Hi, schools and coding clubs keep asking us for a small four-wheel robot car kit with a camera, driven by game pad or by the pupils' own line-following code. I'd like to sell 2,000 a year. It carries a Raspberry Pi 3 Model B (85 x 56 mm, holes on 58 x 49) and its standard camera board (25 x 24 mm, holes on 21 x 12.5, 15-way ribbon). It lives in a storage tray, so keep it within 220 x 200 mm on plan and 0.8 kg ready to drive.

It runs indoors on vinyl and thin carpet. It should do 0.5 m/s on fresh batteries, carry 0.3 kg of whatever the pupils add, turn on the spot with that load, and get over a 6 mm carpet edge. It will hit walls at full speed. The camera is aimed by hand, from a taped line 0.3 m ahead of the lens up to a face at 40 degrees. One set of batteries must last an hour's lesson. The motor supply is 6 V, from cells any supermarket sells, changed without tools. If the computer loses power or restarts, the motors must stop, and there must be a switch to stop them by hand.

We're a small plastics shop. Our biggest press closes with 50 tonnes, and there are two people at the bench with hand tools and soldering irons. Aim for 55 euros a car in parts and labour, not counting the computer and camera board, with tooling paid back over two years. Pupils should be able to open the drive and see how it works, and we want to sell every broken bit as a spare. So buy in motors, electronics and hardware, but no complete drive units.

## Design

**What the floor asks of the wheels**

1. *Load case.* The car weighs about 0.72 kg, or 1.02 kg laden, so a wheel carries 1.02 x 9.81 / 4 = 2.5 N on average, and a front one up to 0.72 x 9.81 / 4 + 0.3 x 9.81 / 2 = 3.2 N with the load over its axle. The hardest duty is the laden turn on the spot, because the tyres are dragged sideways. At a friction of 0.6 on vinyl that averages 1.5 N a wheel.

2. *Four driven wheels, no steering.* Steered front wheels can't turn the car on the spot. Running the two sides in opposite directions can. With a wheelbase of 133.4 mm and a track of 154 mm, each wheel must push with up to 1.5 x 66.7 / 77 = 1.3 N, which is 0.042 N m at a radius of 32.5 mm. That counts the tyre's whole grip as side drag, so it errs on the safe side. With only two wheels driven, each would need up to 0.084 N m, about what stalls the chosen motor and gearing. So all four are driven. The wide track keeps the push low, and 154 + 26 = 180 mm still fits the tray.

3. *Wheels of 65 mm.* The lowest points are the snap prongs under the floor, 23.6 mm below the axles. That leaves 8.9 mm of clearance. A 55 mm wheel would leave 3.9 mm and ground on the carpet edge. The tyres reach 10.7 mm beyond the plates at each end, so they meet a wall first.

**The drive**

4. *Motor and ratio.* A size-130 brushed motor turns at about 9,000 rpm on 6 V. Stages of 27/9, 36/9, 30/15 and 30/15 give 48:1, so 187 rpm and 0.64 m/s unloaded.

5. *Right-angle gearbox.* Motors set across the car would fit the width, but would pass through the side plates and fill the bay that the leads need. A crown gear turns the drive, so the motors lie along the outside of the side plates, tails together. Their rear shaft ends are 10.4 mm apart, so the wheelbase can be little shorter.

6. *One unit for four corners.* The gearbox is symmetrical about its centreline, so the same parts serve left, right, front and rear. The gears stack on two axes 11.25 mm apart: a 2 mm steel pin and the output shaft itself. Acetal and nylon alternate, so no two meshing gears share a material. The second gear does spin on the output shaft, acetal on acetal, and relies on grease there.

7. *What carries the load.* At stall the last mesh bears 80 / 7.5 = 10.7 N on a 2.45 mm face. Its root stress is estimated at 56 MPa. Acetal yields at about 65 MPa, so short stalls leave little margin. The laden turn brings about 56 x 0.042 / 0.08 = 29 MPa, about what acetal bears in long service. A life run with repeated stalls must prove the teeth; if they fail, the face must be widened. The wheel overhangs the gearbox, so the car's weight alone puts 3.2 x 34.7 / 15.8 = 7 N on the outer bore. Tooth force, push and side scrub can raise that to about 22 N at stall. On a collar 6.2 mm across, in a bore 2.1 long, that is 1.7 MPa, which greased plastic should bear, so there are no ball bearings.

8. *Wheel.* A moulded ABS rim presses on a flatted shaft, and a rubber tyre stretches over its lips. Only the last 4.5 mm of the seat grips, so a hand can pull the wheel off.

**A chassis without a large mould**

9. *Sheet, not a tub.* A moulded tub of 177 x 111 mm has about 192 cm² of area. At 30 MPa in the mould it needs some 59 tonnes, more than our press has. Laser-cut 3 mm ABS needs no mould, which also serves the cost aim. The same plates in 3 mm aluminium would add about 0.23 kg and break the mass limit.

10. *Snap joints.* One plate drawing serves as deck and floor, and one side plate serves both sides. Each side plate has six tabs, and the outer four have barbed prongs. A prong 2.6 mm wide bends 0.65 mm over about 16 mm: 1.5 x 2.6 x 0.65 / 16² = 1% strain, which ABS stands. A cross brace keeps the box square.

**Two supplies and a crowded deck**

11. *Separate supplies.* Four stalled motors ask for 4.8 A, and the cells' voltage sags, which would reset a computer on the same rail. Four AA cells therefore drive the motors, and a 5 V, 2.4 A USB pack feeds the computer.

12. *Stack at the rear.* Computer, pack and cell box in a row would take 56 + 54 + 64 = 174 of the deck's 177 mm and leave no room for a load. The computer sits on the pack instead, with the driver board above it. That frees 48 mm of deck ahead of the cell box, though the motor leads come up through its middle. Putting the cells between the plates would mean unsnapping the deck to change them.

13. *Cells.* The box's lid is screwed to the deck on spacers. With the computer's power plug pulled and drawn out from under the motor leads, the box slides off to the right and turns over on its own leads.

14. *Driver board.* It plugs on the computer's header. Each motor has a bridge good for 2 A against 1.2 A stalled. The outputs are live only while the computer holds one line high.

**Aiming the camera**

15. A fixed bracket can't serve both the line and a face. The camera's case closes round a 7 mm ball on a bent steel stalk, with a squeezed O-ring for friction. The lens swings from 50 degrees up to 5 degrees down. The ball's centre lies 13 mm above the cell box, so the box can leave underneath.

**Making**

- Plates, side plates, brace: laser-cut ABS. All features are cut straight through.
- Gearbox halves (ABS) and gears (acetal, PA6): small two-part moulds. The halves part at the motor's axis, so neither needs a slide.
- Rims: ABS, with two slides for the tyre's bed. Tyres: natural rubber, pressed with a segmented tread ring.
- Motor straps: PET strip, die-cut and bent hot.
- Camera base (ABS) and cover (PC): moulded without slides. Stalk: stainless rod, threaded and bent once.
- Driver board: two-layer FR4, 2 mm thick to stay stiff under a screwdriver.
- Bought: motors, pins, screws, cell box, pack, computer, camera board, terminals, leads, ball and O-ring.

**Assembly and service**

1. Fill the inner gearbox half with pin, gears and motor. Grease, close, screw, and hook on the strap.
2. Bolt two gearmotors to each side plate with M3 screws and lock nuts.
3. Fix the ball to the stalk with epoxy, then close the camera's case round it.
4. Dress the deck: cell-box lid, pack, computer and camera. Latch the ribbon while its socket is open.
5. Snap the side plates into the floor, add the brace, and tie the motor leads to it. Lead them up through the deck's servo opening and snap the deck on.
6. Press on the wheels and slide in the cell box.
7. Bring the driver board in from the rear under the ribbon, screw it down, then clamp the leads.
8. Pass the USB lead under the motor leads, lay it on the cell box and plug it in. Plug in the receiver. The network lead is for loading code, and a releasable tie parks its free plug on the deck.

Wheels pull off by hand. To open a gearbox, pull its wheel, take out two mounting screws and two case screws, and unhook the strap.

**Check against the brief**

- Plan size 220 x 200 mm: met, 198.4 x 180 mm.
- Mass 0.8 kg: met by estimate, 0.72 kg.
- Speed 0.5 m/s: to be tested. It is 0.64 m/s unloaded on fresh cells, and about 0.48 m/s at 4.5 V.
- Payload 0.3 kg: met for strength. The deck's weakest section, 12.5 mm of plate ahead of the servo opening, sees 3 x 76.2 / 4 / 18.8 = 3 MPa. The load must sit clear of the motor leads and below the camera's view.
- Laden turn on the spot: missed on thin carpet, where nothing yet shows that the motors can do it; on vinyl to be tested, with little margin. The fuse holds 2.6 A, or 0.65 A a motor, which gives at most about 0.043 N m against up to 0.042 needed. On grippier floors it will be slow or stall, and thin carpet can be one of them, since the motors can be counted on to turn the car at best up to a friction of 0.6 x 0.043 / 0.042 = 0.61. The rear tyres must be of a harder rubber that slides sideways more easily, chosen by laden turns on carpet; this may cost push at the carpet edge, so the climb must be tested on the same tyres.
- Carpet edge 6 mm: clearance met at 8.9 mm; the climb is to be tested.
- Wall hits: to be tested.
- Line at 0.3 m: to be tested. The lens is about 93 mm up, and the deck's edge hides the floor only up to about 0.19 m. The computer's USB lead lies on the cell box, under the motor leads. Bowed round in front of them, it would cover the line at the right, which the lens sees 17 degrees down. On the box it is about 32 degrees down, below the deck's edge at 27, and hides no floor. A lead can spring up, so the first cars must show that it stays there.
- Face at 40 degrees: met, 50 degrees.
- One hour: to be tested. The motors run at 4 x 0.17 = 0.68 A, and the pack holds 3 Ah x 3.7 V = 11 Wh.
- 6 V from shop cells, changed without tools: met, but the computer must be shut down first, since its plug comes out.
- Stop on power loss or restart: met on paper by the run line, to be tested on the first driver boards. A hung program can hold that line high, so the slide switch is the stop for that case. Its rating isn't known yet: the cell box's maker must confirm that it breaks 4.8 A, or a heavier switch must go in. When it is switched back on, the motors follow the computer's present command.
- 50-tonne press: met by keeping every moulding small. The widest, the tyre, covers 3.14 x 3.25² = 33 cm², which takes about 10 tonnes at 30 MPa.
- A drive that opens, and spares: met. The camera's ball and stalk are glued, so they sell as one.
- 55 euros: not costed. The unmoulded chassis, the shared plates and the single gearbox design serve it. Tooling payback isn't shown either, nor that two people can build 2,000 a year. Quotes for the parts and for the moulds, the latter spread over 2 x 2,000 = 4,000 cars, and a timed build must settle all three before tooling is ordered.
- First articles must settle the wheel's grip, estimated at 90 N but sensitive to moulding scatter, and voids in the second gear.

I haven't yet put the harder rear tyres into the model that follows. They hold up its release until the laden car turns on thin carpet.

design.py (build123d, millimetres) builds the pieces and their assembly, and ends with product, the parts list, where each made piece names the folder of its shop programs. Its other words: bodies: what moves as one, the first standing still; joins: how the copies of a body hold; joints: a tree, each at 0 in the pose drawn; stops: copies that meet at the end of a range; couples: gears, screws, belts and cables; rolls: how it runs on the floor; cables: drawn only; order: each copy with the way it comes from, and how far; show: about six seconds of the product at work; along: threaded on before the wire is fixed; slings: cloth or cord fast to two bodies; carries: the load of its use; yearly: how many are made in a year; spec: the ratings, loads, sizes and flows of such a product; drives: what moves each axis; tools: tool points with their payload. Part 1 of 2:

FILE: design.py
"""Four-wheel camera robot car: snap-together chassis, four 48:1 gearmotors, computer, motor driver and camera."""
import functools
from math import acos, asin, cos, pi, radians, sin, sqrt, tan

from build123d import *


UP = (Align.CENTER, Align.CENTER, Align.MIN)
DRAFT, PIN_DRAFT = 1, 0.55  # degrees, on moulded walls, and in bores and on journals

# Chassis: +x is forward, the right side is -y
WHEEL_D, WHEEL_W = 65, 26
WHEELBASE, TRACK = 133.4, 154
AXLE_X, AXLE_Z = WHEELBASE / 2, WHEEL_D / 2
SHEET = 3
PLATE_L, PLATE_W, PLATE_CORNER = 177, 111, (10.5, 22)
SIDE_L, SIDE_H, SIDE_Y = 156, 36.6, 38.1
FLOOR_Z = AXLE_Z - SIDE_H / 2 - SHEET  # underside of the lower plate
DECK_Z = AXLE_Z + SIDE_H / 2 + SHEET  # top of the upper plate
TAB_X = (-AXLE_X, 0, AXLE_X)
TAB_W, TAB_PLAY = 12, 0.3
PRONG_W, PRONG_RISE, PRONG_LEAD, BARB, BARB_PLAY = 2.6, 2.3, 0.3, 0.8, 0.3
SLIT_W, RELIEF_W, RELIEF_DEPTH = 2.1, 2.4, 13.5  # let a prong bend
BRACE_TAB, BRACE_WINDOW_Y, BRACE_WINDOW = 30, 23.5, (15, 16)  # the cross brace
TIE_Y, TIE_BAND, TIE_HEAD, TIE_SLOT, TIE_LOOP = 12, (2.5, 1), (3.5, 4.5, 4.5), (3.2, 2.4), (6.4, 4.6)
PARK_X, PARK_TIE_AT = -8, 12  # the network lead's free plug on the deck's left edge, and its tie along it
SERVO_X, SERVO_OPENING = 48, (40.5, 20)  # takes a standard servo
SERVO_HOLES, SERVO_HOLE_D, SERVO_NOTCH = (48, 10), 2.2, (4.5, 2.2)
OVAL_Y, OVAL = 25.5, (26, 12.7)
END_X, END_SLOT, END_HOLE_Y, END_HOLE_D = 82, (3.2, 11), 13, 3.2  # for a sensor bracket
WINDOW_X, WINDOW = 25.5, (26, 19)  # in the side plate, for the leads of each motor
MOTOR_SCREW, M3_CLEAR, PEG_CLEAR = (3, 28), 3.4, 4.3
M3_HEAD, M3_NUT, M3_LOCK_NUT, M3_WASHER = (5.6, 2.4), (5.5, 2.4), (5.5, 2.4, 4), (7, 3.2, 0.5)

# Gearbox: the output shaft is its z axis, its inner face lies on z = 0, the motor at -x
BOX_FRONT, BOX_REAR, BOX_W, BOX_T, BOX_WALL = 11.4, -26.3, 22.8, 18.8, 1.3
BOX_MID, BOX_R = BOX_T / 2, (5, 2)
BOX_FILLET = BOX_WALL / 2  # inside, between floor and walls
SLEEVE_END, SLEEVE_D, SLEEVE_T = -37.6, 22.5, 17.4
HOOK_X, HOOK = -32.7, (3.2, 5, 0.8)  # its catching face; length, width, height
MOUNT_X, MOUNT_Y, MOUNT_D, MOUNT_BOSS = -20.5, 8.75, 3.1, 5.2  # TT gearmotor pattern, M3
CASE_SCREW_AT, CASE_SCREW, CASE_BOSS = (-23.4, 4.9), (2, 16), 4.2
DOWEL_AT, DOWEL, DOWEL_BOSS = (8.2, 8.2), (1.5, 2), 3.6
PEG, RING = (4, 2), (9, 0.8)
PIN_D, PIN_L, PIN_Z, PIN_BOSS, PIN_PLAY, GEAR_BORE = 2, 18, 0.5, 4.6, 0.05, 2.1  # trapped between the halves
SEAT_Z, JOURNAL_BOSS = 5, 6.8  # the two lowest gears run on these bosses
CROWN_RIB, CROWN_PLAY = (3, 1), 0.05  # a rib backs the crown gear under its mesh, so that it can't tip away; the gear's gate passes between rib and boss
RUN, JOURNAL_PLAY, END_PLAY, TIGHT = 0.2, 0.15, 0.1, 0.08  # in seats, on the journals' diameters, along the shafts, in press fits

# Gears: 27/9 x 36/9 x 30/15 x 30/15 = 48
MODULE, PRESSURE, BACKLASH = 0.5, radians(20), 0.06
MOTOR_TEETH, CROWN_TEETH = 9, 27
SMALL = {"crown": 9, "second": 15, "third": 15}
LARGE = {"second": 36, "third": 30, "output": 30}
SHIFT = {9: 0.5, 36: -0.5, 15: 0.35, 30: -0.35}
ADDENDUM, DEDENDUM = 1.25, {9: 1.4, 36: 1.4, 15: 1.4, 30: 1.2}  # modules; long teeth stay in mesh when the bores' play is taken up
ROOT_FILLET = 0.4 * MODULE  # on all but the lightly loaded 9-tooth pinions
ADDENDUM_MOST = 1.3  # keeps a land on the tips of the pinions
PIN_X = -MODULE * (SMALL["third"] + LARGE["output"]) / 2
CROWN_RADII, CROWN_ROOT, CROWN_TIP = (6.7, 7.2, 7.7), 6.4, 7.4
GEAR_TOP = BOX_T - BOX_WALL - 0.15  # the two upper gears end here, under the outer half's floor
CROWN_Z = (SEAT_Z + CROWN_PLAY, 12.8)  # back, end of its pinion, which holds the third gear 0.45 clear of the motor's pinion
SECOND_Z = (SEAT_Z + END_PLAY, 8, 10.4, 14.8)  # hub, wheel, pinion, end
THIRD_Z = (CROWN_Z[-1] + END_PLAY, 14.5, GEAR_TOP)  # wheel, pinion, end
OUTPUT_Z = (0.5, SECOND_Z[-1] + END_PLAY, GEAR_TOP, 23.5, 31.3)  # journal, wheel, collar, flats, end
SECOND_HUB, JOURNAL_D, COLLAR_D, SHAFT_D, SHAFT_FLATS, SHAFT_CORE = 6.4, 4.8, 6.2, 5.4, 3.7, (1.8, 15)
PINION_AT, PINION_L = 4.6, 4.7  # along the motor's shaft

# Motor, size 130: its shaft is z, its front face z = 0
MOTOR_X, MOTOR_D, MOTOR_FLATS = -26.5, 20, 15
CAN_L, CAN_WALL, CAP_L, MOTOR_BOSS = 20, 0.5, 5.5, (6, 1.6)
CAP_KEY, CAP_RECESS, CAN_DIMPLE = (3, 1.2), (4, 2, 0.6), (4, -13, 0.2)  # on each flat: width and length; width, length and depth; diameter, place and depth
MOTOR_SHAFT_D, MOTOR_SHAFT = 2, (-35, 9.5)
MOTOR_TAB = (6.3, -10.2, -23)  # tip of a solder tab
ARMATURE_D, ARMATURE_Z = 13, (-15, -5)
STRAP_T, STRAP_W, STRAP_R, STRAP_END = 0.8, 10, 2, -29.4
STRAP_EYE, STRAP_WINDOW, STRAP_HOLE, STRAP_BOSS = (10.5, 12), (4, 5.5), 6.5, 13
STRAP_BACK = MOTOR_X - CAN_L - CAP_L  # its inner face, on the end cap

# Wheel: its axis is z, its middle z = 0, its face toward +z
WHEEL_POSE = 9  # degrees
LIP_R, BEAD_R, BEAD_Z, WELL_R = 26, 24.2, (9, 11.4), 23
WELL_Z, WELL_FILLET = (-5, 3.3), 2
SPOKES, SPOKE_BACK, SPOKE_END, SPOKE_W, SPOKE_FLARE, SPOKE_ROOT_R, SPOKE_WALL = 5, 5.5, 22.6, 6, 12.5, 3, 1.3
HUB_D, HUB_SEAT = 8.8, SIDE_Y + SHEET / 2 + OUTPUT_Z[3] - TRACK / 2  # it stops on the shaft's collar
HUB_END, SEAT_PLAY, HUB_CORE = HUB_SEAT - 3.2, 0.06, 3.5
GRIP_L, GRIP = 4.5, 0.01  # only the far end of the seat grips, so that a hand pulls the wheel off with about 90 N
CRUSH_RIB, CRUSH = (1, 2), 0.15  # diameter and pitch of the ribs that take up the flats' play; their interference, more than the mouldings' scatter
STUD_R, STUD = 5.75, (1.2, 1.1)
DIMPLE_R, DIMPLE = 13, (1.4, 10.2)  # one in each spoke: diameter, floor
TYRE_WALL, TYRE_SHOULDER, FLANK_R, BEAD_STRETCH = 2.6, (31.6, 9.5), 28, 1.025
BLOCKS, BLOCK_Z, BLOCK_R, BLOCK_L, GROOVE_W, GROOVE_R = 20, 5.4, (2.5, 0.8), 5, 1.15, 31
NOTCHES, NOTCH_R, NOTCH = 30, 30.1, (1.5, 3.6)

# Computer, Raspberry Pi 3 Model B: its corner by the power socket is the origin, its top face z = 0
PAD, PAD_T = (40, 50), 2.5  # hook-and-loop
PACK, PACK_AT = (54, 68, 11), (-54.5, 4)
PACK_OUT_X, PACK_IN_Y = 15, 14  # its outlet on the left end, its charging socket on the rear side, between the wheels
PI_L, PI_W, PI_T, PI_R = 85, 56, 1.4, 3
PI_AT = (-27, -46.5, DECK_Z + 2 * PAD_T + PACK[2] + PI_T)
PI_HOLES, PI_HOLE_D = [(x, y) for x in (3.5, 61.5) for y in (3.5, 52.5)], 2.75  # 58 x 49, HAT standard
HEADER_AT, HEADER_PITCH, HEADER_N, HEADER_BASE, HEADER_PIN = (32.5, 52.5), 2.54, 20, 2.5, 0.64
POWER_PORT, CAMERA_PORT, DISPLAY_PORT = (10.6, -1, 1.4), (45, 11.5), (4, 28)
HDMI_X, HDMI = 32, (15, 11.5, 6.2)
USB_Y, USB_Z, USB_FACE = (29, 47), (3.9, 12), 87
FLAT_PORT = (3, 22, 5.5)  # 15-way socket for a flat cable
USB_A, USB_MICRO = (12, 4.5, 12), (6.85, 1.8, 6.5)  # shells of USB-A and micro-B plugs
USB_A_GRIP, USB_MICRO_GRIP = (15, 7.5, 13, 6), (10.6, 6.5, 14, 10)  # width, height, length, strain relief
RECEIVER = (15, 7.5, 22, 0)
NET_Y, NET_Z, NET_PLUG, NET_DEPTH = 10.25, 6.5, (11.7, 8, 22.5), 14  # 8P8C plug, RJ45
USB_A_PROUD, USB_MICRO_PROUD = 2.5, 2  # shell that stays outside its socket
NIP = 0.04  # by which a socket's springs grip its plug, card or ribbon

# Motor driver, in the computer's coordinates
HAT_L, HAT_GAP, HAT_HOLE_D = 65, 11, 2.7
HAT_T = 2  # stiff under a screwdriver, though its near corners stand free
HAT_NOTCH = (5, 17)  # for a display cable, HAT standard
SPARE_AT, SPARE_N, SPARE_D = (23.5, 39.5), (12, 7), 1  # field of spare holes
TERMINAL_X, TERMINAL_Y, TERMINAL_POLES = (18, 36.5, 53.5), 4.8, (5, 5, 2)
TERMINAL_PITCH, TERMINAL_D, TERMINAL_H, TERMINAL_WIRE_Z = 3.5, 7, 8.5, 3
TERMINAL_SCREW, TERMINAL_SCREW_L, CLAMP_TOP, TERMINAL_DRILL, HEADER_DRILL = 1.6, 3, 5.2, 1.2, 1
SPACER_AT, SPACER_AF, SPACER_SCREW = PI_HOLES[2:], 5, (2.5, 6)
LEAD_PIN, LEAD_HOUSING = (0.64, 6), (2.5, 13)

# Cell box: it slides to the right off its lid, which is screwed to the deck; its cells lie along y
CELL_BOX, CELL_BOX_AT, CELL_WALL, LID_H = (64, 70, 18), (8, 10.5), 1.3, 4.5
CELL_D, CELL_L, CELL_PITCH, CELL_Y, CELL_RIB = 14.3, 50.3, 15.3, -4.5, 0.7  # AA, IEC R6
LID_HOLES = [at for x in (-CELL_PITCH, CELL_PITCH) for at in ((CELL_BOX_AT[0] + x, y) for y in (-14, 14))]  # on the deck; the heads lie between the cells
LID_SCREW, LID_SPACER = (3, 12), (6, 3.2, 2.5)  # the spacers lift the lid over the side plates' tabs
SWITCH_AT, SWITCH_KNOB, SWITCH_TRAVEL, SLIDER = (22, 31), (3.2, 3, 1), 3, (6.4, 1.5)
LATCH_X, LATCH_SLOT = 16.3, (6, 0.9)

# Camera: the lens looks along z, the ribbon leaves at -x, the back of the case is z = 0
CAM_SIDE, CAM_R, CAM_WALL, CAM_H, CAM_EDGE = 29, 3.5, 1.2, 9.5, 1
CAM_SPLIT, CAM_SEAM = 5, 0.2  # the cover stands on the board's face; the base's rim ends a seam below it
CAM_STEP, CAM_BAND = 0.4, (2.4, 7.2)  # back and front are set in from a band round the middle
CAM_BOARD, CAM_LENS_X, CAM_LENS, CAM_HOOD = (24, 25, 1), -2.5, (7.2, 5), (10.2, 1)  # lens: diameter and height; its hood likewise
CAM_HOLE_PITCH = (12.5, 21)  # Pi camera standard
CAM_HOLES = [(CAM_LENS_X + k * CAM_HOLE_PITCH[0], way * CAM_HOLE_PITCH[1] / 2) for k in (0, 1) for way in (-1, 1)]
CAM_SCREW, CAM_BOSS, CAM_SINK = (1.7, 6), 5.2, (3.5, 2.5)  # heads sunk in the back
CAM_YAW, CAM_LEAN = 25, 40  # how it is turned to the left; how its back leans from the level
CAM_TILT = 55  # turned ahead and tilted forward by this, the lens looks 5 degrees down and sees the floor from 0.2 m on
CAM_PAN, CAM_ROLL = 25, 20  # how far it swings to each side of its stalk, and lifts its free side
BALL_D, BALL_PLAY, BALL_THREAD = 7, 0.06, 4  # ball joint in a lug on the left wall
BALL_AT = (CAM_LENS_X + CAM_HOLE_PITCH[0] / 2, 17.7, CAM_SPLIT - CAM_SEAM / 2)  # midway between two of the case's screws
LUG_D, MOUTH, MOUTH_FLARE = 9.4, 58, 45  # the mouth's half angles, at the ball and outward
O_RING, O_RING_SQUEEZE = (4, 1), 0.25  # behind the ball, for the friction that keeps the aim
STALK_D, STALK_AT, STALK_YAW = 3, (-1, 49), CAM_YAW / 2  # a rod on the deck, beside the cell box
STALK_H, STALK_REACH, STALK_RISE, STALK_BEND = 25, 25.5, 20, 6  # from the deck to its knee, on to the ball's middle, at this slope; radius
STALK_TAIL, STALK_THREAD = 9, 14  # under the deck's top; length of the foot's thread
RIBBON_W, RIBBON_T, RIBBON_Z = 16, 0.3, 2.7  # 15-way CSI ribbon


def polar(r, angle):
    return r * cos(angle), r * sin(angle)


def mirrored(x, y):
    return (x, -y), (x, y)


def block(size, at):
    """A box that stands on the point at."""
    with BuildPart(mode=Mode.PRIVATE) as box:
        with Locations(at):
            Box(*size, align=UP)
    return box.part


def post(d, at, z0, z1, draft=0):
    """A round post from z0 to z1, d across at z0."""
    with BuildPart(mode=Mode.PRIVATE) as round_post:
        with BuildSketch(Plane.XY.offset(z0)):
            with Locations(*at):
                Circle(d / 2)
        extrude(amount=z1 - z0, taper=draft)
    return round_post.part


def flatted(d, flats):
    """A circle with two flats, which face y."""
    with BuildSketch(mode=Mode.PRIVATE) as outline:
        Circle(d / 2)
        Rectangle(2 * d, flats, mode=Mode.INTERSECT)
    return outline.sketch


# ---------------------------------------------------------------- chassis
@functools.cache
def make_chassis_plate():
    x, y = PLATE_L / 2, PLATE_W / 2
    side = [(x - PLATE_CORNER[0], -y), (x, PLATE_CORNER[1] - y), (x, y - PLATE_CORNER[1]), (x - PLATE_CORNER[0], y)]
    with BuildPart() as plate:
        with BuildSketch() as outline:
            Polygon(*side, *[(-u, -v) for u, v in side], align=None)
            fillet(outline.vertices(), 2)
            with Locations(*[at for u in TAB_X for at in mirrored(u, SIDE_Y)]):
                Rectangle(TAB_W + TAB_PLAY, SHEET + TAB_PLAY, mode=Mode.SUBTRACT)
            Rectangle(SHEET + TAB_PLAY, BRACE_TAB + TAB_PLAY, mode=Mode.SUBTRACT)
            with Locations(*mirrored(0, OVAL_Y)):
                SlotOverall(*OVAL, mode=Mode.SUBTRACT)
            with Locations((SERVO_X, 0)):
                Rectangle(*SERVO_OPENING, mode=Mode.SUBTRACT)
                SlotOverall(SERVO_OPENING[0] + 2 * SERVO_NOTCH[0], SERVO_NOTCH[1], mode=Mode.SUBTRACT)
                with GridLocations(*SERVO_HOLES, 2, 2):
                    Circle(SERVO_HOLE_D / 2, mode=Mode.SUBTRACT)
            with Locations((END_X, 0), (-END_X, 0)):
                Rectangle(*END_SLOT, mode=Mode.SUBTRACT)
                with Locations(*mirrored(0, END_HOLE_Y)):
                    Circle(END_HOLE_D / 2, mode=Mode.SUBTRACT)
            with Locations((PARK_X - PARK_TIE_AT, y - NET_PLUG[1] - TIE_SLOT[1] / 2)):  # for the plug's tie
                Rectangle(*TIE_SLOT, mode=Mode.SUBTRACT)
            with Locations(*LID_HOLES, STALK_AT):
                Circle(M3_CLEAR / 2, mode=Mode.SUBTRACT)
        extrude(amount=SHEET)
    return plate.part


def forked_tab(barb):
    """A tongue that fills its slot in a chassis plate, between two prongs that reach through it."""
    outer, inner, catch, top = TAB_W / 2, TAB_W / 2 - PRONG_W, SHEET + BARB_PLAY, SHEET + PRONG_RISE
    hook = [(outer, catch), (outer + barb, catch)] if barb else []
    with BuildSketch(mode=Mode.PRIVATE) as tab:
        Polygon((0, 0), (outer, 0), *hook, (outer + barb, catch + 0.4), (outer - PRONG_LEAD, top), (inner, top), (inner, SHEET), (0, SHEET), align=None)
        mirror(about=Plane.YZ)
    return tab.sketch


@functools.cache
def make_side_plate():
    edges = [Location((0, way * SIDE_H / 2), 90 - way * 90) for way in (1, -1)]
    with BuildPart() as plate:
        with BuildSketch():
            RectangleRounded(SIDE_L, SIDE_H, 0.5)
            with Locations(*edges):
                add(forked_tab(0))  # the middle tab locates, the outer two snap
                with Locations((TAB_X[0], 0), (TAB_X[-1], 0)):
                    with GridLocations(TAB_W + RELIEF_W, 0, 2, 1):
                        SlotOverall(2 * RELIEF_DEPTH, RELIEF_W, rotation=90, mode=Mode.SUBTRACT)
                    add(forked_tab(BARB))
                    with GridLocations(TAB_W - 2 * PRONG_W - SLIT_W, 0, 2, 1):
                        SlotOverall(2 * RELIEF_DEPTH, SLIT_W, rotation=90, mode=Mode.SUBTRACT)
            for way in (1, -1):
                with Locations((way * WINDOW_X, 0)):
                    RectangleRounded(*WINDOW, 3, mode=Mode.SUBTRACT)
                with Locations(*mirrored(way * (AXLE_X + MOUNT_X), MOUNT_Y)):
                    Circle(M3_CLEAR / 2, mode=Mode.SUBTRACT)
                with Locations((way * (AXLE_X + PIN_X), 0)):
                    Circle(PEG_CLEAR / 2, mode=Mode.SUBTRACT)
        extrude(amount=SHEET)
    return plate.part


@functools.cache
def make_cross_brace():
    """Keeps the box of four plates square, and carries the ties of the motor leads."""
    with BuildPart() as brace:
        with BuildSketch():
            RectangleRounded(2 * SIDE_Y - SHEET, SIDE_H, 0.5)
            RectangleRounded(BRACE_TAB, SIDE_H + 2 * SHEET - TAB_PLAY, 1)
            with GridLocations(2 * BRACE_WINDOW_Y, 0, 2, 1):
                RectangleRounded(*BRACE_WINDOW, 3, mode=Mode.SUBTRACT)
            with GridLocations(2 * TIE_Y, TIE_LOOP[1] + TIE_SLOT[1], 2, 2):
                Rectangle(*TIE_SLOT, mode=Mode.SUBTRACT)
        extrude(amount=SHEET)
    return brace.part


# ---------------------------------------------------------------- gearbox
def box_outline(inset, rear=BOX_REAR):
    with BuildSketch(mode=Mode.PRIVATE) as outline:
        with Locations(((BOX_FRONT + rear) / 2, 0)):
            Rectangle(BOX_FRONT - rear - 2 * inset, BOX_W - 2 * inset)
        fillet(outline.vertices().group_by(Axis.X)[-1], BOX_R[0] - inset)
        fillet(outline.vertices().group_by(Axis.X)[0], max(BOX_R[1] - inset, 1))
    return outline.sketch


def motor_room(d, flats, x0, x1, way, lean):
    """Half of the motor's flatted round between x0 and x1, on one side of the parting, with drafted ends."""
    run = d / 2 * tan(radians(lean))
    with BuildPart(mode=Mode.PRIVATE) as room:
        with BuildSketch(Plane((x0, 0, BOX_MID), x_dir=(0, 1, 0), z_dir=(1, 0, 0))):
            add(flatted(d, flats))
        extrude(amount=x1 - x0)
        with BuildSketch(Plane.XZ):
            Polygon((x0, BOX_MID), (x1, BOX_MID), (x1 - run, BOX_MID + way * d / 2), (x0 + run, BOX_MID + way * d / 2), align=None)
        extrude(amount=d, both=True, mode=Mode.INTERSECT)
    return room.part


def case_half(way):
    """What both halves share; way is -1 for the inner and 1 for the outer."""
    parting, face = Plane.XY.offset(BOX_MID), BOX_MID + way * BOX_MID
    flat = BOX_MID + way * SLEEVE_T / 2
    with BuildPart(mode=Mode.PRIVATE) as room:
        with BuildSketch(parting):
            add(box_outline(BOX_WALL))
        extrude(amount=way * (BOX_MID - BOX_WALL), taper=DRAFT)
        fillet(room.faces().sort_by(Axis.Z)[-1 if way > 0 else 0].edges(), BOX_FILLET)
        for d, at in ((MOUNT_BOSS, mirrored(MOUNT_X, MOUNT_Y)), (CASE_BOSS, mirrored(*CASE_SCREW_AT)), (DOWEL_BOSS, mirrored(*DOWEL_AT))):
            add(post(d + 2 * BOX_MID * tan(radians(DRAFT)), at, face, BOX_MID, DRAFT), mode=Mode.SUBTRACT)
        with BuildSketch(parting):  # webs that tie the bosses to each other
            for side in (-1, 1):
                SlotArc(Line((MOUNT_X, side * MOUNT_Y), (CASE_SCREW_AT[0], side * CASE_SCREW_AT[1]), mode=Mode.PRIVATE), 3)
        extrude(amount=way * BOX_MID, taper=-DRAFT, mode=Mode.SUBTRACT)
    with BuildPart(mode=Mode.PRIVATE) as half:
        with BuildSketch(parting):
            add(box_outline(0))
        extrude(amount=way * BOX_MID, taper=DRAFT)
        fillet(half.faces().sort_by(Axis.Z)[-1 if way > 0 else 0].edges(), 0.8)
        add(motor_room(SLEEVE_D, SLEEVE_T, SLEEVE_END, BOX_REAR + BOX_WALL, way, DRAFT))
        add(room.part, mode=Mode.SUBTRACT)
        add(motor_room(MOTOR_D + RUN, MOTOR_FLATS + RUN, SLEEVE_END - 1, BOX_REAR, way, DRAFT), mode=Mode.SUBTRACT)
        with Locations(Location((BOX_REAR, 0, BOX_MID), (0, 90, 0))):  # seat of the motor's bearing boss
            Cylinder(MOTOR_BOSS[0] / 2 + 0.05, 2 * MOTOR_BOSS[1], mode=Mode.SUBTRACT)
        with BuildSketch(Plane.XZ):  # hook for the strap, with its lead-in
            Polygon((HOOK_X, flat), (HOOK_X, flat + way * HOOK[2]), (HOOK_X - HOOK[0] / 2, flat + way * HOOK[2]), (HOOK_X - HOOK[0], flat), align=None)
        extrude(amount=HOOK[1] / 2, both=True)
        add(post(MOUNT_D, mirrored(MOUNT_X, MOUNT_Y), face, BOX_MID, -PIN_DRAFT), mode=Mode.SUBTRACT)
    return half.part


def journal_d(z):
    """The output gear's long journal tapers toward its end."""
    return JOURNAL_D - 2 * (OUTPUT_Z[1] - z) * tan(radians(PIN_DRAFT))


@functools.cache
def make_inner_case():
    with BuildPart() as case:
        add(case_half(-1))
        add(post(PIN_BOSS, [(PIN_X, 0)], BOX_WALL, SEAT_Z, DRAFT))
        with BuildSketch(Plane.XY.offset(SEAT_Z)):
            with Locations((PIN_X - CROWN_RADII[-1] + CROWN_RIB[0] / 2, 0)):
                SlotOverall(*CROWN_RIB)
        extrude(amount=BOX_WALL - SEAT_Z, taper=-DRAFT)
        add(post(JOURNAL_BOSS, [(0, 0)], BOX_WALL, SEAT_Z, DRAFT))
        add(post(PEG[0], [(PIN_X, 0)], 0, -PEG[1], DRAFT))
        add(post(DOWEL[0], mirrored(*DOWEL_AT), BOX_MID, BOX_MID + DOWEL[1], DRAFT))
        add(post(journal_d(0) + JOURNAL_PLAY, [(0, 0)], 0, SEAT_Z, -PIN_DRAFT), mode=Mode.SUBTRACT)
        add(post(PIN_D + PIN_PLAY, [(PIN_X, 0)], PIN_Z, SEAT_Z), mode=Mode.SUBTRACT)
        add(post(0.82 * CASE_SCREW[0], mirrored(*CASE_SCREW_AT), BOX_MID, BOX_WALL, PIN_DRAFT), mode=Mode.SUBTRACT)
    return case.part


@functools.cache
def make_outer_case():
    with BuildPart() as case:
        add(case_half(1))
        add(post(RING[0], [(0, 0)], BOX_T, BOX_T + RING[1], DRAFT))
        add(post(PIN_BOSS, [(PIN_X, 0)], BOX_T, BOX_T + RING[1], DRAFT))
        add(post(COLLAR_D + JOURNAL_PLAY, [(0, 0)], BOX_MID, BOX_T + RING[1]), mode=Mode.SUBTRACT)
        add(post(PIN_D + PIN_PLAY, [(PIN_X, 0)], BOX_MID, PIN_Z + PIN_L + 0.1), mode=Mode.SUBTRACT)
        add(post(DOWEL[0] + 0.1, mirrored(*DOWEL_AT), BOX_MID, BOX_T - 2 * BOX_WALL, PIN_DRAFT), mode=Mode.SUBTRACT)
        add(post(CASE_SCREW[0] + 0.2, mirrored(*CASE_SCREW_AT), BOX_T, BOX_MID, -PIN_DRAFT), mode=Mode.SUBTRACT)
    return case.part


def gear_radii(teeth):
    """Root, base and tip radius."""
    pitch = MODULE * teeth / 2
    return pitch - (DEDENDUM[teeth] - SHIFT[teeth]) * MODULE, pitch * cos(PRESSURE), pitch + min(ADDENDUM + SHIFT[teeth], ADDENDUM_MOST) * MODULE


def half_tooth(teeth, r):
    """Half the angle that an involute tooth covers at the radius r."""
    at_r = acos(min(gear_radii(teeth)[1] / r, 1))
    thickness = MODULE * (pi / 2 + 2 * SHIFT[teeth] * tan(PRESSURE)) - BACKLASH
    return thickness / (MODULE * teeth) + tan(PRESSURE) - PRESSURE - tan(at_r) + at_r


def gear(teeth, z0, z1):
    """A spur gear with a tooth on +x."""
    root, base, tip = gear_radii(teeth)
    flank = [(r, half_tooth(teeth, r)) for r in (base, (base + tip) / 2, tip)]
    foot, pitch = flank[0][1], 2 * pi / teeth
    with BuildLine(mode=Mode.PRIVATE) as tooth:
        for way in (-1, 1):
            ThreePointArc(*[polar(r, way * half) for r, half in flank])
        Line(polar(tip, -flank[-1][1]), polar(tip, flank[-1][1]))
        gap = polar(base, foot), polar(root, foot), polar(root, pitch - foot), polar(base, pitch - foot)
        if teeth > MOTOR_TEETH:
            FilletPolyline(*gap, radius=ROOT_FILLET)
        else:
            Polyline(*gap)
    with BuildPart(mode=Mode.PRIVATE) as wheel:
        extrude(Face(Wire([Location((0, 0, z0), 360 * k / teeth) * edge for k in range(teeth) for edge in tooth.edges()])), amount=z1 - z0, dir=(0, 0, 1))
    return wheel.part


def crown_tooth():
    """At each radius, the rack tooth that rolls on the motor's pinion there."""
    with BuildPart(mode=Mode.PRIVATE) as tooth:
        for radius in CROWN_RADII:
            rolling = radius * MOTOR_TEETH / CROWN_TEETH
            slope = tan(acos(gear_radii(MOTOR_TEETH)[1] / rolling))
            half = pi * radius / CROWN_TEETH - rolling * half_tooth(MOTOR_TEETH, rolling) - BACKLASH
            foot, tip = (half - slope * (z - BOX_MID + rolling) for z in (CROWN_ROOT, CROWN_TIP))
            with BuildSketch(Plane.YZ.offset(radius)):
                Polygon((-foot, CROWN_ROOT), (foot, CROWN_ROOT), (tip, CROWN_TIP), (-tip, CROWN_TIP), align=None)
        loft(ruled=True)
    return tooth.part


@functools.cache
def make_motor_pinion():
    with BuildPart() as pinion:
        add(gear(MOTOR_TEETH, 0, PINION_L))
        add(post(MOTOR_SHAFT_D - TIGHT, [(0, 0)], 0, PINION_L), mode=Mode.SUBTRACT)
    return pinion.part


@functools.cache
def make_crown_gear():
    with BuildPart() as crown:
        add(post(2 * CROWN_RADII[-1] + 0.2, [(0, 0)], CROWN_Z[0], CROWN_ROOT))
        with PolarLocations(0, CROWN_TEETH):
            add(crown_tooth())
        add(gear(SMALL["crown"], CROWN_ROOT, CROWN_Z[1]))
        add(post(GEAR_BORE, [(0, 0)], *CROWN_Z), mode=Mode.SUBTRACT)
    return crown.part


@functools.cache
def make_second_gear():
    with BuildPart() as second:
        add(post(SECOND_HUB, [(0, 0)], SECOND_Z[1], SECOND_Z[0], DRAFT))
        add(gear(LARGE["second"], *SECOND_Z[1:3]))
        add(gear(SMALL["second"], *SECOND_Z[2:]))
        add(post(JOURNAL_D + JOURNAL_PLAY, [(0, 0)], OUTPUT_Z[1], SECOND_Z[0], PIN_DRAFT), mode=Mode.SUBTRACT)
    return second.part


@functools.cache
def make_third_gear():
    with BuildPart() as third:
        add(gear(LARGE["third"], *THIRD_Z[:2]))
        add(gear(SMALL["third"], *THIRD_Z[1:]))
        add(post(GEAR_BORE, [(0, 0)], THIRD_Z[0], THIRD_Z[-1]), mode=Mode.SUBTRACT)
    return third.part


@functools.cache
def make_output_gear():
    with BuildPart() as output:
        add(post(JOURNAL_D, [(0, 0)], OUTPUT_Z[1], OUTPUT_Z[0], PIN_DRAFT))
        add(gear(LARGE["output"], *OUTPUT_Z[1:3]))
        add(post(COLLAR_D, [(0, 0)], *OUTPUT_Z[2:4], PIN_DRAFT))
        with BuildSketch(Plane.XY.offset(OUTPUT_Z[3])):  # TT wheel seat, 5.4 with flats 3.7 apart
            add(flatted(SHAFT_D, SHAFT_FLATS))
        extrude(amount=OUTPUT_Z[4] - OUTPUT_Z[3])
        chamfer(output.faces().sort_by(Axis.Z)[0].edges() + output.faces().sort_by(Axis.Z)[-1].edges(), 0.3)
        for end, way in ((OUTPUT_Z[0], 1), (OUTPUT_Z[4], -1)):  # cored from both ends
            add(post(SHAFT_CORE[0], [(0, 0)], end, end + way * SHAFT_CORE[1], PIN_DRAFT), mode=Mode.SUBTRACT)
    return output.part


def strap_bend():
    """Length of each leg, of the back, and of each bend's neutral line."""
    return STRAP_END - STRAP_BACK - STRAP_R, SLEEVE_T - 2 * STRAP_R, pi / 2 * (STRAP_R + STRAP_T / 2)


@functools.cache
def make_motor_strap():
    back = SLEEVE_T - 2 * STRAP_R
    with BuildPart() as strap:
        with BuildSketch(Plane.XZ):
            with Locations((STRAP_BACK + 50, BOX_MID)):
                RectangleRounded(100 + 2 * STRAP_T, SLEEVE_T + 2 * STRAP_T, STRAP_R + STRAP_T)
                RectangleRounded(100, SLEEVE_T, STRAP_R, mode=Mode.SUBTRACT)
        extrude(amount=STRAP_EYE[1], both=True)
        with BuildSketch(Plane.XY.offset(-1)):
            with Locations((STRAP_END, 0)):
                Rectangle(40, STRAP_W, align=(Align.MAX, Align.CENTER))
                RectangleRounded(*STRAP_EYE, 1, align=(Align.MAX, Align.CENTER))
            with Locations((HOOK_X, 0)):
                Rectangle(*STRAP_WINDOW, align=(Align.MAX, Align.CENTER), mode=Mode.SUBTRACT)
        extrude(amount=BOX_T + 2, mode=Mode.INTERSECT)
        with BuildSketch(Plane((STRAP_BACK, 0, BOX_MID), x_dir=(0, 1, 0), z_dir=(1, 0, 0))):
            Rectangle(STRAP_W, back)
            Circle(STRAP_BOSS / 2)
        extrude(amount=-STRAP_T)
        with Locations(Location((STRAP_BACK, 0, BOX_MID), (0, 90, 0))):
            Cylinder(STRAP_HOLE / 2, 4 * STRAP_T, mode=Mode.SUBTRACT)
    return strap.part


# ---------------------------------------------------------------- motor (bought)
def cap_keys():
    """The end cap's two keys, which fill notches in the can's flats."""
    with BuildPart(mode=Mode.PRIVATE) as keys:
        with Locations(*[(*at, -CAN_L) for at in mirrored(0, (MOTOR_FLATS - CAN_WALL) / 2)]):
            Box(CAP_KEY[0], CAN_WALL, CAP_KEY[1], align=UP)
    return keys.part


@functools.cache
def make_motor_can():
    with BuildPart() as can:
        extrude(flatted(MOTOR_D, MOTOR_FLATS), amount=-CAN_L)
        fillet(can.faces().sort_by(Axis.Z)[-1].edges(), 0.8)
        add(post(MOTOR_BOSS[0], [(0, 0)], 0, MOTOR_BOSS[1]))
        with BuildSketch(Plane.XY.offset(-CAN_L)):
            add(flatted(MOTOR_D - 2 * CAN_WALL, MOTOR_FLATS - 2 * CAN_WALL))
        extrude(amount=CAN_L - 1, mode=Mode.SUBTRACT)
        add(post(MOTOR_SHAFT_D + 0.05, [(0, 0)], -2, MOTOR_BOSS[1]), mode=Mode.SUBTRACT)
        add(cap_keys(), mode=Mode.SUBTRACT)
        with Locations(*[(*at, CAN_DIMPLE[1]) for at in mirrored(0, MOTOR_FLATS / 2)]):
            Cylinder(CAN_DIMPLE[0] / 2, 2 * CAN_DIMPLE[2], rotation=(90, 0, 0), mode=Mode.SUBTRACT)
    return can.part


@functools.cache
def make_motor_magnets():
    with BuildPart() as magnets:
        with BuildSketch(Plane.XY.offset(ARMATURE_Z[0] - 1)):
            add(flatted(MOTOR_D - 2 * CAN_WALL, MOTOR_FLATS - 2 * CAN_WALL))
            Circle(ARMATURE_D / 2 + 0.3, mode=Mode.SUBTRACT)
            Rectangle(6, MOTOR_D, mode=Mode.SUBTRACT)
        extrude(amount=ARMATURE_Z[1] - ARMATURE_Z[0] + 2)
    return magnets.part


@functools.cache
def make_motor_cap():
    end = -CAN_L - CAP_L
    with BuildPart() as cap:
        with BuildSketch(Plane.XY.offset(-CAN_L)):
            add(flatted(MOTOR_D, MOTOR_FLATS))
        extrude(amount=-CAP_L)
        fillet(cap.faces().sort_by(Axis.Z)[0].edges(), 1.2)
        add(cap_keys())
        with Locations(*[(*at, end) for at in mirrored(0, MOTOR_FLATS / 2)]):
            Box(CAP_RECESS[0], 2 * CAP_RECESS[2], CAP_RECESS[1], align=UP, mode=Mode.SUBTRACT)
        add(post(MOTOR_BOSS[0], [(0, 0)], end, end - MOTOR_BOSS[1]))
        add(post(10, [(0, 0)], -CAN_L, end + 1.5), mode=Mode.SUBTRACT)
        add(post(MOTOR_SHAFT_D + 0.05, [(0, 0)], -CAN_L, end - MOTOR_BOSS[1]), mode=Mode.SUBTRACT)
    return cap.part


@functools.cache
def make_motor_tabs():
    x, y, z = MOTOR_TAB
    with BuildPart() as tabs:
        with Locations((-x, -MOTOR_FLATS / 2, z), (x, -MOTOR_FLATS / 2, z)):
            Box(0.4, -y - MOTOR_FLATS / 2, 2, align=(Align.CENTER, Align.MAX, Align.CENTER))
    return tabs.part


@functools.cache
def make_motor_rotor():
    with BuildPart() as rotor:
        add(post(MOTOR_SHAFT_D, [(0, 0)], *MOTOR_SHAFT))
        chamfer(rotor.edges().filter_by(GeomType.CIRCLE), 0.2)
        with BuildSketch(Plane.XY.offset(ARMATURE_Z[0])):  # three poles
            Circle(ARMATURE_D / 2)
            with PolarLocations(ARMATURE_D / 2, 3):
                Rectangle(7, 1.5, mode=Mode.SUBTRACT)
        extrude(amount=ARMATURE_Z[1] - ARMATURE_Z[0])
        add(post(10, [(0, 0)], ARMATURE_Z[0] - 2.5, ARMATURE_Z[1] + 2.5))  # winding
        add(post(4, [(0, 0)], -CAN_L - CAP_L + 1.6, -1.1))  # commutator and thrust collar
    return rotor.part


# ---------------------------------------------------------------- wheel
@functools.cache
def make_rim():
    side, (bead_in, bead_out) = WHEEL_W / 2, BEAD_Z
    seat = [(BEAD_R, 7.4), (BEAD_R + 0.6, 7.9), (BEAD_R + 0.6, bead_in - 0.3), (BEAD_R, bead_in), (BEAD_R, bead_out), (LIP_R, bead_out + 0.3), (LIP_R, side - 0.5), (LIP_R - 0.4, side)]
    face = [(24.9, side), (24.6, 12.5), (24.2, 12.5), (23.9, 12.8), (23.2, 12.8), (SPOKE_END + 0.2, 12.2), (SPOKE_END, SPOKE_BACK)]
    inside = [(21.3, SPOKE_BACK), (21.5, -5.5), (SPOKE_END, -6.8), (SPOKE_END + 0.2, -12), (23.6, -side)]
    well, bank, flare = [(WELL_R, z) for z in WELL_Z], BEAD_R - WELL_R, tan(radians(SPOKE_FLARE))
    half = lambda r: SPOKE_W / 2 + (SPOKE_END - r) * flare
    with BuildPart(mode=Mode.PRIVATE) as hollows:  # the spokes are channels
        with BuildSketch(Plane.XY.offset(SPOKE_BACK)) as channels:
            with PolarLocations(0, SPOKES):
                Polygon(*[(r, way * (half(r) - SPOKE_WALL)) for r, way in ((8, -1), (20.5, -1), (20.5, 1), (8, 1))], align=None)
            fillet(channels.vertices(), 1)
        extrude(amount=side / 2, taper=DRAFT)
        with BuildSketch(Plane.XZ):
            Polygon((7.4, SPOKE_BACK), (WELL_R, SPOKE_BACK), (WELL_R, 7.6), (9.8, 9.2), align=None)
        revolve(axis=Axis.Z, mode=Mode.INTERSECT)
    with BuildPart() as rim:
        with BuildSketch(Plane.XZ):  # cap, dish and the domed disc of the spokes
            Polygon((0, SPOKE_BACK), (WELL_R, SPOKE_BACK), (WELL_R, 9.2), (9.2, 10.9), (8.7, 10.6), (6.8, 7.2), (4.7, 7.2), (4.6, 9), (4.2, 9.4), (0, 9.4), align=None)
        revolve(axis=Axis.Z)
        with BuildSketch(Plane.XY.offset(SPOKE_BACK)) as windows:
            Circle(LIP_R)
            with PolarLocations(0, SPOKES):
                Polygon((0, -half(0)), (30, -half(30)), (30, half(30)), (0, half(0)), align=None, mode=Mode.SUBTRACT)
            fillet(windows.vertices().sort_by_distance((0, 0, 0))[:SPOKES], SPOKE_ROOT_R)
        extrude(amount=side, taper=-DRAFT, mode=Mode.SUBTRACT)
        add(hollows.part, mode=Mode.SUBTRACT)
        with BuildSketch(Plane.XZ) as barrel:  # barrel, lips and bead seats
            Polygon(*well, (BEAD_R, WELL_Z[1] + bank), *seat, *face, *inside, *[(r, -z) for r, z in seat[::-1]], (BEAD_R, WELL_Z[0] - bank), align=None)
            fillet([barrel.vertices().sort_by_distance(corner)[0] for corner in (*well, *inside[1:3])], WELL_FILLET)
        revolve(axis=Axis.Z)
        with PolarLocations(STUD_R, 4, 30):
            add(post(STUD[0], [(0, 0)], 7.2, 7.2 + STUD[1], 5))
        with PolarLocations(DIMPLE_R, SPOKES):
            add(post(DIMPLE[0], [(0, 0)], DIMPLE[1], side, -5), mode=Mode.SUBTRACT)
        add(post(HUB_D + 0.8, [(0, 0)], SPOKE_BACK, HUB_END, DRAFT))
        seat_end = HUB_SEAT + OUTPUT_Z[4] - OUTPUT_Z[3] + 0.5
        add(post(COLLAR_D + SEAT_PLAY, [(0, 0)], HUB_END, HUB_SEAT, PIN_DRAFT), mode=Mode.SUBTRACT)
        with BuildSketch(Plane.XY.offset(seat_end - GRIP_L)):  # TT wheel seat, 5.4 with flats 3.7 apart
            add(flatted(SHAFT_D + SEAT_PLAY, SHAFT_FLATS + SEAT_PLAY))
        extrude(amount=HUB_SEAT + GRIP_L - seat_end, taper=-PIN_DRAFT, mode=Mode.SUBTRACT)
        with BuildSketch(Plane.XY.offset(seat_end)):
            add(flatted(SHAFT_D - GRIP, SHAFT_FLATS + SEAT_PLAY))
            with GridLocations(CRUSH_RIB[1], SHAFT_FLATS - CRUSH + CRUSH_RIB[0], 2, 2):
                Circle(CRUSH_RIB[0] / 2, mode=Mode.SUBTRACT)
        extrude(amount=-GRIP_L, mode=Mode.SUBTRACT)
        add(post(COLLAR_D + 0.6, [(0, 0)], HUB_END, HUB_END + 0.5, 45), mode=Mode.SUBTRACT)  # lead-in
        add(post(HUB_CORE, [(0, 0)], seat_end, 7.5, DRAFT), mode=Mode.SUBTRACT)
    return rim.part


def teardrop(grow):
    """Outline of a tread block, blunt toward -x."""
    big, small = (r + grow for r in BLOCK_R)
    lean = pi / 2 - asin((big - small) / BLOCK_L)
    x0 = (BLOCK_R[0] - BLOCK_R[1] - BLOCK_L) / 2
    with BuildSketch(mode=Mode.PRIVATE) as drop:
        with BuildLine():
            a, b = Vector(x0, 0) + polar(big, lean), Vector(x0 + BLOCK_L, 0) + polar(small, lean)
            Line(a, b)
            ThreePointArc(b, (x0 + BLOCK_L + small, 0), (b.X, -b.Y))
            Line((b.X, -b.Y), (a.X, -a.Y))
            ThreePointArc((a.X, -a.Y), (x0 - big, 0), a)
        make_face()
    return drop.sketch


def tyre_carcass():
    r, side, (shoulder_r, shoulder_z), (bead_in, bead_out) = WHEEL_D / 2, WHEEL_W / 2, TYRE_SHOULDER, BEAD_Z
    bead_r = BEAD_R / BEAD_STRETCH
    with BuildPart(mode=Mode.PRIVATE) as carcass:
        with BuildSketch(Plane.XZ):
            with BuildLine():
                ThreePointArc((shoulder_r, -shoulder_z), (r, 0), (shoulder_r, shoulder_z))
                ThreePointArc((shoulder_r - TYRE_WALL, 0.7 - shoulder_z), (r - TYRE_WALL, 0), (shoulder_r - TYRE_WALL, shoulder_z - 0.7))
                for way in (-1, 1):
                    ThreePointArc((shoulder_r, way * shoulder_z), (shoulder_r - 1.1, way * (side - 1.1)), (FLANK_R, way * side))
                    Polyline(*[(u, way * z) for u, z in ((FLANK_R, side), (LIP_R + 0.6, side - 0.2), (LIP_R + 0.1, bead_out + 0.3), (bead_r, bead_out), (bead_r, bead_in),
                                                         (LIP_R - 0.6, bead_in), (LIP_R + 1, side - TYRE_WALL), (FLANK_R - 0.4, side - TYRE_WALL))])
                    ThreePointArc((FLANK_R - 0.4, way * (side - TYRE_WALL)), (shoulder_r - TYRE_WALL - 0.4, way * (side - TYRE_WALL - 0.5)), (shoulder_r - TYRE_WALL, way * (shoulder_z - 0.7)))
            make_face()
            with Locations((r, 0)):  # centre groove
                SlotOverall(2 * (r - GROOVE_R - 0.6), GROOVE_W, mode=Mode.SUBTRACT)
        revolve(axis=Axis.Z)
    return carcass.part


@functools.cache
def make_tyre():
    with BuildPart(mode=Mode.PRIVATE) as groove:
        with BuildSketch(Plane.YZ.offset(GROOVE_R)):
            with Locations(*mirrored(0, BLOCK_Z)):
                add(teardrop(GROOVE_W))
                add(teardrop(0), mode=Mode.SUBTRACT)
        extrude(amount=2)
    with BuildPart(mode=Mode.PRIVATE) as notch:
        with BuildSketch(Plane.YZ.offset(NOTCH_R)):
            with Locations(*mirrored(0, WHEEL_W / 2 - 0.7)):
                SlotOverall(NOTCH[1], NOTCH[0], rotation=90)
        extrude(amount=3)
    with BuildPart() as tyre:
        add(tyre_carcass())
        add([*(PolarLocations(0, BLOCKS, 4) * groove.part), *(PolarLocations(0, NOTCHES, 1) * notch.part)], mode=Mode.SUBTRACT, clean=False)
    return tyre.part


# ---------------------------------------------------------------- computer (bought)
def header_places():
    return [(HEADER_AT[0] + (k - (HEADER_N - 1) / 2) * HEADER_PITCH, HEADER_AT[1] + row * HEADER_PITCH / 2) for k in range(HEADER_N) for row in (-1, 1)]


def square_pins(side, at, z0, z1):
    with BuildPart(mode=Mode.PRIVATE) as pins:
        with BuildSketch(Plane.XY.offset(z0)):
            with Locations(*at):
                Rectangle(side, side)
        extrude(amount=z1 - z0)
    return pins.part


def make_computer_board():
    with BuildPart() as board:
        with BuildSketch():
            RectangleRounded(PI_L, PI_W, PI_R, align=(Align.MIN, Align.MIN))
            with Locations(*PI_HOLES):
                Circle(PI_HOLE_D / 2, mode=Mode.SUBTRACT)
            with Locations(*header_places()):
                Circle(HEADER_DRILL / 2, mode=Mode.SUBTRACT)
        extrude(amount=-PI_T)
    return board.part


def make_computer_ports():
    x, y, z = POWER_PORT
    with BuildPart() as ports:
        add(block((7.6, 5.6, 2.8), (x, y + 2.8, 0)))  # micro-B, power
        with Locations((x, y, z)):
            Box(USB_MICRO[0], 2 * (USB_MICRO[2] - USB_MICRO_PROUD), USB_MICRO[1] - NIP, mode=Mode.SUBTRACT)
        add(block(HDMI, (HDMI_X, 4.5, 0)))  # HDMI
        add(block((14, 14, 4.5), (HDMI_X, 0, 1.1)), mode=Mode.SUBTRACT)
        add(block((21.3, 16, 13.5), (USB_FACE - 10.65, NET_Y, 0)))  # RJ45
        with Locations((USB_FACE, NET_Y, NET_Z)):
            Box(2 * NET_DEPTH, NET_PLUG[0] + 0.1, NET_PLUG[1] - NIP, mode=Mode.SUBTRACT)
        for y in USB_Y:  # two pairs of USB-A
            add(block((17.2, 13.6, 15.6), (USB_FACE - 8.6, y, 0)))
            add(block((0.5, 14.8, 16.2), (USB_FACE - 0.25, y, 0)))
            with Locations(*[(USB_FACE, y, z) for z in USB_Z]):
                Box(2 * (USB_A[2] - USB_A_PROUD), USB_A[0], USB_A[1] - NIP, mode=Mode.SUBTRACT)
            for dy in (-3.3, 3.3):
                add(block((1.6, 2.6, 1), (USB_FACE - 15, y + dy, 15)), mode=Mode.SUBTRACT)
        add(block((11.5, 12, 1.4), (7.5, PI_W / 2, -PI_T - 1.4)))  # card holder
        add(block((24, 11 - NIP, 0.8), (0.5, PI_W / 2, -PI_T - 1.1)), mode=Mode.SUBTRACT)
    return ports.part


def make_computer_chips():
    with BuildPart() as chips:
        add(block((14, 14, 1.2), (27, 31, 0)))  # processor
        add(block((9, 9, 1), (57, 33, 0)))  # USB and Ethernet controller
        add(block((4, 4, 1.8), (12, 12.5, 0)))  # regulator's coil
        add(block((7, 12.5, 6), (53.5, 6.25, 0)))  # audio jack
        with Locations(Location((53.5, 0, 3), (90, 0, 0))):
            Cylinder(3, 2.5, align=UP)
            Cylinder(1.75, 20, mode=Mode.SUBTRACT)
        add(block((HEADER_N * HEADER_PITCH, 5, HEADER_BASE), (*HEADER_AT, 0)))
        add(square_pins(HEADER_PIN, header_places(), 0, HEADER_BASE), mode=Mode.SUBTRACT)
        for x, y in (CAMERA_PORT, DISPLAY_PORT):  # latches of the flat sockets
            add(block((1, FLAT_PORT[1], FLAT_PORT[2] + 0.3), (x + FLAT_PORT[0] / 2 + 0.5, y, 0)))
    return chips.part


def make_computer_pins():
    with BuildPart() as pins:
        add(square_pins(HEADER_PIN, header_places(), -PI_T - 1.2, HEADER_BASE + 6))
        for at in PI_HOLES[:2]:  # bare lands round the free holes
            add(post(6, [at], 0, 0.05))
            add(post(PI_HOLE_D, [at], 0, 0.05), mode=Mode.SUBTRACT)
    return pins.part


def make_computer_sockets():
    with BuildPart() as sockets:
        for at in (CAMERA_PORT, DISPLAY_PORT):
            add(block(FLAT_PORT, (*at, 0)))
            add(block((RIBBON_T - NIP, RIBBON_W, FLAT_PORT[2]), (*at, 1.5)), mode=Mode.SUBTRACT)
        add(block((2, 7, 1.2), (2, 45.5, 0)))  # aerial
    return sockets.part


def make_computer_lamp():
    with BuildPart() as lamp:
        add(block((1.3, 2, 0.9), (1.2, 7.9, 0)))
    return lamp.part


def make_memory_card():
    with BuildPart() as card:
        add(block((15, 11, 0.8), (5, PI_W / 2, -PI_T - 1.1)))  # microSD
    return card.part


# ---------------------------------------------------------------- motor driver
def pole_places(poles):
    return [((k - (poles - 1) / 2) * TERMINAL_PITCH, 0) for k in range(poles)]


def terminal_places():
    return [(x + u, TERMINAL_Y) for x, poles in zip(TERMINAL_X, TERMINAL_POLES) for u, _ in pole_places(poles)]


def spare_places():
    return [(SPARE_AT[0] + at.position.X, SPARE_AT[1] + at.position.Y) for at in GridLocations(HEADER_PITCH, HEADER_PITCH, *SPARE_N)]

@functools.cache
def make_driver_board():
    with BuildPart() as board:
        with BuildSketch() as outline:
            RectangleRounded(HAT_L, PI_W, PI_R, align=(Align.MIN, Align.MIN))
            with Locations((0, DISPLAY_PORT[1])):
                Rectangle(2 * HAT_NOTCH[0], HAT_NOTCH[1], mode=Mode.SUBTRACT)
            fillet(outline.vertices().filter_by_position(Axis.Y, PI_R + 1, PI_W - PI_R - 1), 1)
            for d, at in ((HAT_HOLE_D, PI_HOLES), (HEADER_DRILL, header_places()), (TERMINAL_DRILL, terminal_places()), (SPARE_D, spare_places())):
                with Locations(*at):
                    Circle(d / 2, mode=Mode.SUBTRACT)
        extrude(amount=HAT_T)
    return board.part


def make_header_socket():
    with BuildPart() as socket:
        add(block((HEADER_N * HEADER_PITCH, 5, HAT_GAP - HEADER_BASE), (*HEADER_AT, HEADER_BASE)))
        add(square_pins(HEADER_PIN - NIP, header_places(), HEADER_BASE, HEADER_BASE + 6.5), mode=Mode.SUBTRACT)
    return socket.part


def make_header_tails():
    top = HAT_GAP + HAT_T
    with BuildPart() as tails:
        with BuildSketch(Plane.XZ):  # a tail with its solder
            Polygon((0, HAT_GAP), (0.45, HAT_GAP), (0.45, top), (0.85, top), (0.35, top + 0.9), (0.3, top + 1.6), (0, top + 1.6), align=None)
        tail = revolve(axis=Axis.Z, mode=Mode.PRIVATE)
        with Locations(*header_places()):
            add(tail)
    return tails.part


@functools.cache
def make_terminal_block(poles=5):
    half = TERMINAL_D / 2
    with BuildPart() as housing:
        with BuildSketch(Plane.YZ):
            Polygon((-half, 0), (half, 0), (half, 5.5), (half - 0.6, TERMINAL_H), (1.5 - half, TERMINAL_H), (-half, 5.3), align=None)
        extrude(amount=poles * TERMINAL_PITCH / 2 + 0.25, both=True)
        with Locations(*pole_places(poles)):
            add(block((2.5, half + 1.8, CLAMP_TOP - 1.2), (0, (1.8 - half) / 2, 1.2)), mode=Mode.SUBTRACT)
            add(post(2.8, [(0, 0)], CLAMP_TOP, TERMINAL_H), mode=Mode.SUBTRACT)
            add(post(1, [(0, 0)], 0, 1.2), mode=Mode.SUBTRACT)
    return housing.part


@functools.cache
def make_terminal_clamps(poles=5):
    with BuildPart(mode=Mode.PRIVATE) as clamp:
        add(block((2.5, 3.6, CLAMP_TOP - 1.2), (0, 0, 1.2)))
        add(block((1.7, 3.6, 1.3), (0, -0.4, TERMINAL_WIRE_Z - LEAD_PIN[0] / 2)), mode=Mode.SUBTRACT)
        add(post(TERMINAL_SCREW, [(0, 0)], TERMINAL_WIRE_Z, CLAMP_TOP), mode=Mode.SUBTRACT)
        add(post(1, [(0, 0)], -3, 1.2))
    with BuildPart() as clamps:
        with Locations(*pole_places(poles)):
            add(clamp.part)
    return clamps.part


@functools.cache
def make_terminal_screw():
    """Its head bears on z = 0; it is run down on the wire."""
    with BuildPart() as screw:
        add(post(TERMINAL_SCREW, [(0, 0)], 0, -TERMINAL_SCREW_L))
        add(post(2.6, [(0, 0)], 0, 1.5))
        add(block((3, 0.5, 1), (0, 0, 0.9)), mode=Mode.SUBTRACT)
    return screw.part


def make_power_terminal():
    return make_terminal_block(TERMINAL_POLES[2])


def make_power_clamps():
    return make_terminal_clamps(TERMINAL_POLES[2])


@functools.cache
def make_lead_pin():
    with BuildPart() as pin:
        add(square_pins(LEAD_PIN[0], [(0, 0)], 0, LEAD_PIN[1]))
        add(square_pins(LEAD_HOUSING[0], [(0, 0)], 0, -LEAD_HOUSING[1]))
        add(block((1.4, 1, 4), (0, LEAD_HOUSING[0] / 2, -8)), mode=Mode.SUBTRACT)  # window of the crimp's latch
    return pin.part


@functools.cache
def make_spacer():
    with BuildPart() as spacer:
        with BuildSketch():
            RegularPolygon(SPACER_AF / 2, 6, major_radius=False)
            Circle(SPACER_SCREW[0] / 2, mode=Mode.SUBTRACT)
        extrude(amount=HAT_GAP)
    return spacer.part


# ---------------------------------------------------------------- supply (bought)
def cell_places():
    return [(k - 1.5) * CELL_PITCH for k in range(4)]


def lid_room():
    with BuildPart(mode=Mode.PRIVATE) as room:
        add(block((CELL_BOX[0] + 2, CELL_BOX[1], LID_H), (0, CELL_WALL + 0.7, 0)))
    return room.part


def cell_box_shell():
    length, width, height = CELL_BOX
    with BuildPart(mode=Mode.PRIVATE) as shell:
        Box(length, width, height, align=UP)
        fillet(shell.edges(), 1.3)
        add(block((length - 2 * CELL_WALL, width - 2 * CELL_WALL, height - 2 * CELL_WALL), (0, 0, CELL_WALL)), mode=Mode.SUBTRACT)
    return shell.part


def make_cell_box():
    length, width, height = CELL_BOX
    with BuildPart() as case:
        add(cell_box_shell())
        add(lid_room(), mode=Mode.SUBTRACT)
        add(block((length - 2 * CELL_WALL, CELL_WALL, height - LID_H - CELL_WALL), (0, 2 * CELL_Y + width / 2 - CELL_WALL / 2, LID_H)))  # wall before the switch
        for x in (-CELL_PITCH, 0, CELL_PITCH):  # ribs between the cells
            add(block((CELL_RIB, 40, 9), (x, CELL_Y, height - CELL_WALL - 9)))
        add(block((12, 4.6, 4), (*SWITCH_AT, height - CELL_WALL - 4)))  # the switch, and the slot and track of its slider
        add(block((SWITCH_KNOB[0] + SWITCH_TRAVEL, SWITCH_KNOB[1] + RUN, CELL_WALL), (*SWITCH_AT, height - CELL_WALL)), mode=Mode.SUBTRACT)
        add(block((SLIDER[0] + SWITCH_TRAVEL + 1, SWITCH_KNOB[1] + RUN, SLIDER[1] + 0.1), (*SWITCH_AT, height - CELL_WALL - SLIDER[1] - 0.1)), mode=Mode.SUBTRACT)
        add(make_cell_contacts(), mode=Mode.SUBTRACT)
        for x in (-LATCH_X, LATCH_X):
            for z in (2, 3.8):
                add(block((LATCH_SLOT[0], 2 * CELL_WALL, LATCH_SLOT[1]), (x, -width / 2, z)), mode=Mode.SUBTRACT)
    return case.part


def make_cell_box_lid():
    with BuildPart() as lid:
        add(cell_box_shell())
        add(lid_room(), mode=Mode.INTERSECT)
        with BuildSketch(Plane.XY.offset(LID_H - 0.4)):  # seam
            Rectangle(CELL_BOX[0] + 2, CELL_BOX[1] + 2)
            Rectangle(CELL_BOX[0] - 1, CELL_BOX[1] - 1, mode=Mode.SUBTRACT)
        extrude(amount=0.4, mode=Mode.SUBTRACT)
        with Locations(*[Vector(at) - CELL_BOX_AT for at in LID_HOLES]):
            Hole(M3_CLEAR / 2)
    return lid.part


def make_cell_contacts():  # plates and springs that put the cells in series
    z, reach = CELL_WALL + CELL_D / 2, CELL_BOX[1] / 2 - CELL_WALL + CELL_Y
    xs = cell_places()
    with BuildPart() as contacts:
        for way, groups in ((-1, (xs[:2], xs[2:])), (1, (xs[:1], xs[1:3], xs[3:]))):
            for group in groups:
                with Locations((sum(group) / len(group), CELL_Y + way * (reach + 0.2), z + 1.5)):
                    Box(group[-1] - group[0] + 10, 0.4, 10)
            for k, x in enumerate(xs):
                spring = (k % 2 == 0) == (way < 0)
                with Locations(Location((x, CELL_Y + way * reach, z), (90 * way, 0, 0))):
                    Cone(3.8 if spring else 2.5, 2.2, reach - CELL_L / 2, align=UP)
    return contacts.part


def make_switch_knob():
    at = (SWITCH_AT[0] + SWITCH_TRAVEL / 2, SWITCH_AT[1], CELL_BOX[2] - CELL_WALL - SLIDER[1] - 0.1)
    with BuildPart() as knob:
        add(block((SLIDER[0], SWITCH_KNOB[1], SLIDER[1]), at))
        add(block((*SWITCH_KNOB[:2], SLIDER[1] + CELL_WALL + SWITCH_KNOB[2]), at))
    return knob.part


@functools.cache
def make_cell():
    with BuildPart() as cell:
        Cylinder(CELL_D / 2, CELL_L - 1.2, align=UP)
        chamfer(cell.edges().filter_by(GeomType.CIRCLE), 0.4)
        Cylinder(2.55, CELL_L, align=UP)
    return cell.part
